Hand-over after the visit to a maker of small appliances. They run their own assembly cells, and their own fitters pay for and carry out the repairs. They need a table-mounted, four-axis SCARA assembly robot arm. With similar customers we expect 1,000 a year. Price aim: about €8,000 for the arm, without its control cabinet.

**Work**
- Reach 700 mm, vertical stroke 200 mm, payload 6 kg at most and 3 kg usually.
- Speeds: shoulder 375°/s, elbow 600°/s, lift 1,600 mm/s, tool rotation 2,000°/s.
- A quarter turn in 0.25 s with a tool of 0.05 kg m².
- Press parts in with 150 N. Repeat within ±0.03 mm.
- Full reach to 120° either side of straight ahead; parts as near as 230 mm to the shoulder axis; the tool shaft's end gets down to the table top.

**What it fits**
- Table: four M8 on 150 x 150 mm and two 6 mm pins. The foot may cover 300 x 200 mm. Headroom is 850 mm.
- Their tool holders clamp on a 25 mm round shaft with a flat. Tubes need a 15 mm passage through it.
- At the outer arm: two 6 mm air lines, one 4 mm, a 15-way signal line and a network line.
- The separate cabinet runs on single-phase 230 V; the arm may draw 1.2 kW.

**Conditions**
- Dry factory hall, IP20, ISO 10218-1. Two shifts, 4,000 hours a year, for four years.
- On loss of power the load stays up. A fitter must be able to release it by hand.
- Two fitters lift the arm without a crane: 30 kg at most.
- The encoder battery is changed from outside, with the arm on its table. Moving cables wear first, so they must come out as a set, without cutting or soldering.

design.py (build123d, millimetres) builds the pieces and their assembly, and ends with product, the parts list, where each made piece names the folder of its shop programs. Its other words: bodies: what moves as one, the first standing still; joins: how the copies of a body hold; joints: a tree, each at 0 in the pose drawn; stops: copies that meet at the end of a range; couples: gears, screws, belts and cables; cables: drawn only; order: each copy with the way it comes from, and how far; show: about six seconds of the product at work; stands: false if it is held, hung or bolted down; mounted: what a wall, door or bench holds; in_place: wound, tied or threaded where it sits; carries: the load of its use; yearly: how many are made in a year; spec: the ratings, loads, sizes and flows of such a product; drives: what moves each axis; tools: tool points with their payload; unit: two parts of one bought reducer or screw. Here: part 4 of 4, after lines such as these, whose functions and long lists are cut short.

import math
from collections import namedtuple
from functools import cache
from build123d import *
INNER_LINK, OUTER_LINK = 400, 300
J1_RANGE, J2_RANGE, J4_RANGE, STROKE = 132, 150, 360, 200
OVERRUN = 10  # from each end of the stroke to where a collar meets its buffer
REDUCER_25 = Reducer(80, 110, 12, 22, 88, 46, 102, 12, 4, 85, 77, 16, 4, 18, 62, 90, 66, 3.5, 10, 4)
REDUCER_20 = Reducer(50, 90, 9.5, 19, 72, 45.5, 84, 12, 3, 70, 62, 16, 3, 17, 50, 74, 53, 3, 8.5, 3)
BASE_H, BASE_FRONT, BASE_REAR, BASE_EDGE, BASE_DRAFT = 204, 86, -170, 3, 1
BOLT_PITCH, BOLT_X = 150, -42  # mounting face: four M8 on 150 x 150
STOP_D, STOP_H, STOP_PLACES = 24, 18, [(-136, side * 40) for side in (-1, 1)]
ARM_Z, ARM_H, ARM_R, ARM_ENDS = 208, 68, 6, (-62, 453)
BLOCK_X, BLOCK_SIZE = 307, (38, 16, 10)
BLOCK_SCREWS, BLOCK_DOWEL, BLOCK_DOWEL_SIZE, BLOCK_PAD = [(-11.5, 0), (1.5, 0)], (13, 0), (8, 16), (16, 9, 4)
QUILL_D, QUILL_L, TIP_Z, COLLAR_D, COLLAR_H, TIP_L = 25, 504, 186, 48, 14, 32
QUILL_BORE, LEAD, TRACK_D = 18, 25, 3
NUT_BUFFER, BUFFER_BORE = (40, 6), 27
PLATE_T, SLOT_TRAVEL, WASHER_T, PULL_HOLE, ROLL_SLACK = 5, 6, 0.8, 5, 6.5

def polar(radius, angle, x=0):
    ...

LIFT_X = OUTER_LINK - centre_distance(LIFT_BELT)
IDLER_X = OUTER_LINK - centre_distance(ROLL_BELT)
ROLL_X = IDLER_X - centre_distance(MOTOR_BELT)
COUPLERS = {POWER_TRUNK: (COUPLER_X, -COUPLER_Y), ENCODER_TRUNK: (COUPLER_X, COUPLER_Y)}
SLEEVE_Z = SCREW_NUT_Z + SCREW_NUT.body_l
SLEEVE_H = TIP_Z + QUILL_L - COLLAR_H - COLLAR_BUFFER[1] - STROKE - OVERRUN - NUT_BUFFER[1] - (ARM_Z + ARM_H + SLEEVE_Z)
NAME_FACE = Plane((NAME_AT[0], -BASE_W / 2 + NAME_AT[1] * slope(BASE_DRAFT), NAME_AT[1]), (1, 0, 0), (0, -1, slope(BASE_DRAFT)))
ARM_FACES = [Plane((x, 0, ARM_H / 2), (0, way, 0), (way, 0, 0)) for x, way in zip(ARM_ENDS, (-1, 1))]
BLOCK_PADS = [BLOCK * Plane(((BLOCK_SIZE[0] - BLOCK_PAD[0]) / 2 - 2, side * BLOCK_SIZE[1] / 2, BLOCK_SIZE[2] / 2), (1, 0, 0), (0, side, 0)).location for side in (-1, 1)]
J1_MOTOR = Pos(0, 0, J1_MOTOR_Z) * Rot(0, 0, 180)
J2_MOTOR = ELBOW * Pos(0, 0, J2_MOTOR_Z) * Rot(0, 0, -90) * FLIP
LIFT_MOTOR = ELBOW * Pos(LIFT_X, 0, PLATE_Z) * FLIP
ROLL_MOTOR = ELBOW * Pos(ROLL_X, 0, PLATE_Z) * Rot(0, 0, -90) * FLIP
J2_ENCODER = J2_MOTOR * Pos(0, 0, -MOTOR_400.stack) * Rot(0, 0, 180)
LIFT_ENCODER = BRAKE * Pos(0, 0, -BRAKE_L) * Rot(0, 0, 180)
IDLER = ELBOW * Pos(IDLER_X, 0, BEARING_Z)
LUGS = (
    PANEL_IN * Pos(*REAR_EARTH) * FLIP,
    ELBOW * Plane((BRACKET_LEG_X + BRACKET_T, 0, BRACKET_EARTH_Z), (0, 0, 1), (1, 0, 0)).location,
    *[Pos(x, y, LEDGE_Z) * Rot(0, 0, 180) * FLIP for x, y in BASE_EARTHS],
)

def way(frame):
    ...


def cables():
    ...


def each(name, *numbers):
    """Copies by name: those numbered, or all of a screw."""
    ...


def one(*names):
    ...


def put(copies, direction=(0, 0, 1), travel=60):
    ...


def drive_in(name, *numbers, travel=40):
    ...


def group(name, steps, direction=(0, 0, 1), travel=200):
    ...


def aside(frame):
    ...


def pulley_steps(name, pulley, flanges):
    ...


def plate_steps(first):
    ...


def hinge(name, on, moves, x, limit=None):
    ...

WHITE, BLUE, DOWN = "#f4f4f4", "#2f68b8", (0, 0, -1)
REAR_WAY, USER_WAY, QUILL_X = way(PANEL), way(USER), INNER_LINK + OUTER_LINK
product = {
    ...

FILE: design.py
    # Behind the shoulder, the controller keeps the quill's axis 125 or more from the base's middle plane, at every height: collar and nose then clear the foot
    # by 16, and the conduit, the mating plugs and their cables by more. The elbow folds fully up to J1 = 95, to 126 at J1 = 110, to 83 at J1 = 132.
    # A tool that is wider than the collar widens this strip.
    "joints": [
        hinge("J1 shoulder", "base", "inner arm", 0, J1_RANGE),
        hinge("J2 elbow", "inner arm", "outer arm", INNER_LINK, J2_RANGE),
        hinge("J4 roll", "outer arm", "spline nut", QUILL_X, J4_RANGE),
        # From buffer to buffer; the controller works from 0 to -STROKE
        {"name": "J3 lift", "type": "slide", "on": "spline nut", "moves": "quill", "at": [QUILL_X, 0, ARM_Z + ARM_H], "axis": [0, 0, 1], "range": [-STROKE - OVERRUN, OVERRUN]},
        hinge("J1 motor", "base", "J1 rotor", 0),
        hinge("J2 motor", "outer arm", "J2 rotor", INNER_LINK),
        hinge("screw nut", "outer arm", "screw nut", QUILL_X),
        hinge("lift motor", "outer arm", "lift rotor", INNER_LINK + LIFT_X),
        hinge("idler", "outer arm", "idler", INNER_LINK + IDLER_X),
        hinge("roll motor", "outer arm", "roll rotor", INNER_LINK + ROLL_X),
    ],
    "stops": [
        {"joint": "J3 lift", "at": -STROKE - OVERRUN, "between": ["Collar buffer-1", "Nut buffer-1"]},
        {"joint": "J3 lift", "at": OVERRUN, "between": ["Stop collar-1", "Nut buffer-2"]},
    ],
    "couples": [
        {"follows": "J1 motor", "drive": "J1 shoulder", "ratio": REDUCER_25.ratio + 1, "between": one("J1 wave generator", "J1 circular spline"), "unit": True},
        {"follows": "J2 motor", "drive": "J2 elbow", "ratio": -REDUCER_20.ratio - 1, "between": one("J2 wave generator", "J2 circular spline"), "unit": True},
        # To roll at a steady height, the controller also turns the screw nut 1 : 1 with J4; a couple has one driver only
        {"follows": "screw nut", "drive": "J3 lift", "ratio": -360 / LEAD, "between": one("Screw nut", "Quill"), "unit": True},
        {"follows": "lift motor", "drive": "screw nut", "between": one("Lift motor pulley", "Lift pulley"), "belt": "Lift belt-1"},
        {"follows": "idler", "drive": "J4 roll", "between": one("Idler pinion", "Roll pulley"), "belt": "Roll belt-1"},
        {"follows": "roll motor", "drive": "idler", "between": one("Pinion", "Idler pulley"), "belt": "Roll motor belt-1"},
    ],
    # The controller holds the lift to 20 m/s2 with the usual 3 kg, and with 6 kg to 8, or to 12.8 while J1 and J2 stand still. It moves the lift only while one of
    # the two stands still, or both turn at half speed at most: J1's bearing then carries 211 Nm at most, of 258.
    # It slows J1 and J2 toward their limits, so that an emergency stop ends short of them: from full speed with 6 kg they brake in 70 and 50 degrees.
    # The hard stops are for a jog at 250 mm/s with the zeros lost, which puts 3.2 kN on the shoulder's pin and 2.3 kN on the elbow's block.
    "drives": [
        {"joint": "J1 shoulder", "by": one("Arm motor stator", "Arm motor rotor"), "rated": 62, "peak": 134, "speed": 375},
        {"joint": "J2 elbow", "by": ["Arm motor stator-2", "Arm motor rotor-2"], "rated": 33, "peak": 73, "speed": 600},
        {"joint": "J3 lift", "by": one("Lift stator", "Lift rotor"), "rated": 175, "peak": 520, "speed": 1600, "brake": True, "with": "J4 roll"},
        {"joint": "J4 roll", "by": one("Roll stator", "Roll rotor"), "rated": 6, "peak": 18, "speed": 2000, "brake": True},
    ],
    "tools": [{"on": "Quill-1", "at": [QUILL_X, 0, TIP_Z], "payload_kg": 6}],
    # The cabinet holds the mains fuse and the two-channel stop circuit, of stop category 1: J1, J2 and J4 brake at their peak torque, the lift within its limits above, in 0.2 s at most, and after 0.5 s a safety timer
    # takes the torque off the motors and the 24 V off the brakes. On a drive's fault or loss of power, relays short the motors' windings through resistors, so no axis coasts.
    # Rails, all from the cabinet:
    # - four servo outputs, 230 V three-phase and earth, through the power connector (15 A a pole): J1 and J2 2.8 A rated, 8.5 A peak; lift and roll 1.5 A, 4.6 A.
    #   Each motor has an orange lead, 4 x 0.75 mm2, to the plug on its stator; those of the outer arm pass the power coupler in the base.
    # - protective earth, on the connector's 17th pin: one yellow wire to the base, one from there to the rear panel, and one to the bracket, which bears on
    #   the outer arm's unpainted posts. Each wire end has a terminal of its own on bare metal, with a serrated washer.
    # - encoder supply, 5 V 0.6 A, with four serial lines, through the signal connector: a green lead to the plug on each encoder; those of the outer arm pass the encoder coupler.
    # - 24 V 1 A, from the cabinet's battery when the mains is off, the brake output (a relay's contact) and the lamp output, through the signal connector and a grey lead to the board. From there one grey lead each runs to the
    #   two brakes (0.3 A each; a diode and a 33 V clamp in series let them fall in fast), to the release button, which feeds them through a fuse past the cabinet's output, and to the lamp (17 mA).
    # - the 3.6 V cell: red lead to a header of its own type on the board, then through a diode and the grey lead to the battery pair of the encoder leads (0.1 mA).
    # The user's 15-way line, network line and three air tubes run from the rear panel to the user panel.
    # At each end of the conduit the bundle is tied to a steel plate and passes a seal; in the base every line unplugs, so that the harness comes out with the conduit.
    # Leads to the rear panel and the battery lid are 150 longer than drawn, so that these come off wired
    "cables": cables(),
    # The belts are endless. The motor's belt goes onto the idler first; the other two are laid round their pulleys while their plates are slack, and the quill is
    # lowered through both
    # The cover is threaded over the conduit while its other end is still free; for service, it slides up over the collar and along the conduit.
    "order": [
        {"put": one("Base")},
        *group("J1 drive", [
            {"put": one("Arm motor stator", "Arm motor rotor", "Arm motor encoder")},
            put(one("Key 5"), aside(J1_MOTOR)),
            put(one("Motor O-ring")),
            put(one("Motor flange")),
            drive_in("J1 motor screw", travel=110),
            put(one("J1 wave generator")),
            put(one("Shaft washer")),
            drive_in("Shaft screw", 1),
        ]),
        put(one("J1 O-ring")),
        # The dowel is pressed in before the flexspline covers the circular spline's back, which lies on the anvil: no force passes the rollers
        *group("J1 reducer", [
            {"put": one("J1 circular spline", "J1 crossed roller ring", "J1 oil seal")},
            put(one("Dowel")),
            put(one("J1 flexspline"), DOWN),
        ], travel=60),
        drive_in("J1 reducer screw", travel=70),
        put(one("Output O-ring")),
        put(one("Motor plug", "Encoder plug"), aside(J1_MOTOR), 160),
        put(one("Conduit fitting") + each("Conduit latch", 1, 2, 3, 4)),
        put(each("Shoulder stop", 1, 2)),
        drive_in("Shoulder stop screw", travel=210),
        put(each("Shoulder buffer", 1, 2)),
        *group("anchor", [{"put": one("Harness anchor")}, put(one("Power coupler", "Encoder coupler"), travel=20), drive_in("Coupler screw", travel=20)], DOWN, 210),
        drive_in("Anchor screw"),
        put(one("Name plate"), NAME_FACE.z_dir),
        drive_in("Name plate screw"),
        *group("inner arm", [
            {"put": one("Inner arm")},
            put(one("Shoulder cup"), travel=70),
            put(one("Elbow cup"), DOWN, 70),
            put(one("Stop dowel")),
            put(one("Elbow stop")),
            drive_in("Elbow stop screw"),
            *[put([pad], way(place), 20) for pad, place in zip(each("Elbow pad", 1, 2), BLOCK_PADS)],
        ], travel=80),
        put(one("Shoulder ring"), travel=90),
        drive_in("J1 output screw", travel=90),
        *group("outer arm", [
            {"put": one("Outer arm")},
            put(one("J2 O-ring"), DOWN),
            *group("J2 reducer", [
                {"put": one("J2 circular spline", "J2 crossed roller ring", "J2 oil seal")},
                put(one("J2 dowel"), DOWN),
                put(one("J2 flexspline")),
            ], DOWN, 60),
            drive_in("J2 reducer screw", travel=60),
            put(one("J2 output O-ring"), DOWN),
            put(["Motor O-ring-2"]),
            *group("J2 drive", [
                {"put": ["Arm motor stator-2", "Arm motor rotor-2", "Arm motor encoder-2"]},
                put(["Key 5-2"], aside(J2_MOTOR)),
                put(one("J2 wave generator"), DOWN),
                put(["Shaft washer-2"], DOWN),
                drive_in("Shaft screw", 2),
            ], travel=90),
            drive_in("J2 motor screw", travel=120),
            put(one("Spline nut flange", "Spline nut"), travel=120),
            drive_in("Spline nut screw", travel=80),
            put(one("Roll pulley")),
            drive_in("Roll pulley screw", travel=60),
            *group("idler", [
                {"put": one("Idler shaft")},
                put(one("Lower bearing inner ring", "Lower bearing outer ring"), DOWN),
                put(one("Bearing inner ring", "Bearing outer ring")),
                put(one("Wave spring")),
                put(["Key 5-4", "Key 4-1", "Key 3-1"], aside(IDLER)),
                put(one("Idler housing"), travel=90),
                put(one("Idler plate"), DOWN),
                drive_in("Housing screw", travel=60),
                put(one("Roll brake", "Roll brake hub")),
                drive_in("Brake screw", travel=50),
                put(["Pinion washer-2"]),
                drive_in("Pinion screw", 2),
                put(one("Idler pulley"), DOWN),
                *pulley_steps("idler pinion", "Idler pinion-1", each("Idler flange", 1, 2)),
                put(["Shaft washer-4"], DOWN),
                drive_in("Shaft screw", 4),
                put(one("Roll motor belt"), DOWN),
            ], travel=130),
            {"put": one("Roll belt"), "in_place": "wound"},
            *plate_steps(5),
            {"group": "roll drive", "steps": [
                {"put": one("Roll stator", "Roll rotor", "Roll encoder")},
                put(one("Roll plate"), DOWN),
                drive_in("Roll motor screw", travel=110),
                put(["Key 4-2"], aside(ROLL_MOTOR)),
                *pulley_steps("motor pinion", "Pinion-1", each("Pinion flange", 1, 2)),
                put(one("Pinion washer"), DOWN),
                drive_in("Pinion screw", 1),
            ]},
            {"put": ["@roll drive"], "path": [[ROLL_SLACK, 0, 0], [0, 0, 110]]},
            *plate_steps(1),
            *group("lift drive", [
                {"put": one("Lift stator", "Lift rotor", "Lift brake", "Lift encoder")},
                put(one("Lift plate"), DOWN),
                drive_in("Lift motor screw", travel=130),
                put(["Key 5-3"], aside(LIFT_MOTOR)),
                *pulley_steps("lift pulley", "Lift motor pulley-1", each("Lift flange", 1, 2)),
                put(["Shaft washer-3"], DOWN),
                drive_in("Shaft screw", 3),
            ], travel=140),
            {"put": one("Lift belt"), "in_place": "wound"},
            *group("quill", [
                {"put": one("Quill", "Screw nut", "Screw nut flange")},
                put(one("Nut support"), DOWN, 200),
                put(one("Stop sleeve"), travel=320),
                drive_in("Sleeve screw", travel=90),
                put(one("Lift pulley"), DOWN, 200),
                drive_in("Lift pulley screw"),
            ], travel=300),
            drive_in("Support screw", travel=70),
            *plate_steps(9),
            put(one("Nut buffer"), travel=260),
            put(["Nut buffer-2"], DOWN, 80),
            put(one("Stop collar"), DOWN),
            drive_in("Collar screw", 1),
            put(one("Collar buffer")),
            put(["Stop collar-2"]),
            drive_in("Collar screw", 2),
        ], travel=200),
        put(one("Elbow ring"), DOWN, 90),
        drive_in("J2 output screw", travel=90),
        put(one("Shoulder lid")),
        drive_in("Shoulder lid screw"),
        put(one("Access plug"), DOWN),
        put(["End cap-1"], ARM_FACES[0].z_dir, 10),
        drive_in("Cap screw", 1, 2, 3, 4, travel=25),
        put(["End cap-2"], ARM_FACES[1].z_dir, 10),
        drive_in("Cap screw", 5, 6, 7, 8, travel=25),
        *group("user panel", [
            {"put": one("Harness bracket")},
            put(each("Cover nut", *range(1, 7)), -USER_WAY, 15),
            put(["Earth stud-2"], -way(LUGS[1]), 15),
            put(["Conduit fitting-2", "Air fitting 6-3", "Air fitting 6-4", "Air fitting 4-2", "Network socket-2", "D-sub-2", "Brake button-1", "Lamp-1"] + each("Conduit latch", 5, 6, 7, 8), USER_WAY),
            put(each("Panel nut", 4, 5, 6, 7) + ["Network nut-2", "Lamp nut-1", "Conduit nut-1"], -USER_WAY, 25),
            put(["Cable seal-2"], USER_WAY),
            put(each("Jack post", 3, 4), USER_WAY),
            put(each("Jack nut", 3, 4), -USER_WAY, 25),
            put(["Earth lug-2"], way(LUGS[1])),
            put(["Earth washer-2"], way(LUGS[1])),
            put(["Earth nut-2"], way(LUGS[1])),
            put(one("Tie plate"), DOWN, 30),
            drive_in("Tie plate screw"),
            {"put": ["Cable tie-2"], "in_place": "tied"},
        ]),
        drive_in("Bracket screw", travel=170),
        put(each("Motor plug", 2, 4), aside(J2_MOTOR)),
        put(each("Encoder plug", 2, 4) + ["Brake plug-2"], aside(J2_ENCODER)),
        put(["Motor plug-3", "Brake plug-1"], aside(LIFT_MOTOR), 15),
        put(["Encoder plug-3"], aside(LIFT_ENCODER), 15),
        put(one("Cover"), travel=380),
        drive_in("Cover screw"),
        drive_in("Cover end screw", 1),
        drive_in("Cover end screw", 2),
        put(one("Nose cover"), DOWN, 110),
        drive_in("Nose screw"),
        # The harness's free end goes into the base
        put(one("Cable seal")),
        *[{"put": one(f"{kind} trunk plug"), "path": [[0, 0, 25], [0, -y, 0], [-110, 0, 0]]} for kind, (_, y) in zip(("Power", "Encoder"), COUPLERS.values())],
        {"put": one("Cable tie"), "in_place": "tied"},
        put(each("Earth lug", 3, 4, 5), DOWN, 170),
        put(each("Earth washer", 3, 4, 5), DOWN, 170),
        drive_in("Earth screw", travel=170),
        # The four leads to the board are plugged in on their service loops, before its plate is lifted into the foot
        *group("bottom", [{"put": one("Bottom plate")}, put(each("Standoff", 1, 2, 3, 4), DOWN), put(one("Board")), drive_in("Board screw")], DOWN, 40),
        drive_in("Bottom screw"),
        # The rear panel comes last, with the cell on it: its leads are plugged in through the window that it closes
        *group("rear panel", [
            {"put": one("Rear panel")},
            put(each("Lid nut", 1, 2), -REAR_WAY),
            put(one("Earth stud"), REAR_WAY),
            put(one("Power connector", "Signal connector", "Air fitting 6", "Air fitting 4", "Network socket", "D-sub") + ["Air fitting 6-2"], REAR_WAY),
            put(one("Power nut", "Signal nut", "Network nut") + each("Panel nut", 1, 2, 3), -REAR_WAY),
            put(each("Jack post", 1, 2), REAR_WAY),
            put(each("Jack nut", 1, 2) + one("Earth lug"), -REAR_WAY),
            put(one("Earth washer"), -REAR_WAY),
            put(one("Earth nut"), -REAR_WAY),
            *group("battery", [{"put": one("Battery lid")}, put(one("Cell holder"), -REAR_WAY), drive_in("Holder screw"), put(one("Cell"), -REAR_WAY)], REAR_WAY, 60),
            drive_in("Lid screw"),
        ], REAR_WAY, 60),
        drive_in("Panel screw"),
    ],
    "show": [
        {"move": {"J1 shoulder": -70, "J2 elbow": 100, "J4 roll": -30}, "seconds": 1.1},
        {"move": {"J3 lift": -170}, "seconds": 0.5},
        {"move": {"J3 lift": 0}, "seconds": 0.5},
        {"move": {"J1 shoulder": 75, "J2 elbow": -95, "J4 roll": 340}, "seconds": 1.7},
        {"move": {"J3 lift": -170}, "seconds": 0.5},
        {"move": {"J3 lift": 0}, "seconds": 0.5},
        {"move": {"J1 shoulder": 0, "J2 elbow": 0, "J4 roll": 0}, "seconds": 1.2},
    ],
    "stands": False,
    "mounted": one("Base"),
    "spec": {
        "grams": 21000,
        "volts": 230,
        "watts": 1200,
        "ip": 20,
        "mates": [["Base-1", f"holes {BOLT_PITCH}"]],
        # The rated push, the lift's peak force on each of its stops, a jog into the stops of shoulder and elbow, and a pull on the conduit
        "loads": [
            {"on": "Quill-1", "newtons": 150, "way": [0, 0, 1], "at": [QUILL_X, 0, TIP_Z]},
            {"on": "Stop sleeve-1", "newtons": 520, "way": DOWN, "at": [QUILL_X, 0, ARM_Z + ARM_H + SLEEVE_Z + SLEEVE_H]},
            {"on": "Spline nut-1", "newtons": 520, "way": [0, 0, 1], "at": [QUILL_X, 0, TIP_Z + TIP_L + COLLAR_H + OVERRUN + NUT_BUFFER[1]]},
            {"on": "Shoulder stop-2", "newtons": 3200, "way": [*(round(v, 3) for v in polar(1, J1_RANGE + 90)), 0], "at": [*STOP_PLACES[1], BASE_H + STOP_H / 2]},
            {"on": "Elbow stop-1", "newtons": 2300, "way": [0, -1, 0], "at": [BLOCK_X + BLOCK_DOWEL[0], BLOCK_SIZE[1] / 2, ARM_Z + ARM_H + BLOCK_SIZE[2] / 2]},
            {"on": "Conduit fitting-2", "newtons": 100, "way": [-1, 0, 0]},
        ],
    },
    "carries": [{"on": one("Quill"), "newtons": 59}],
}
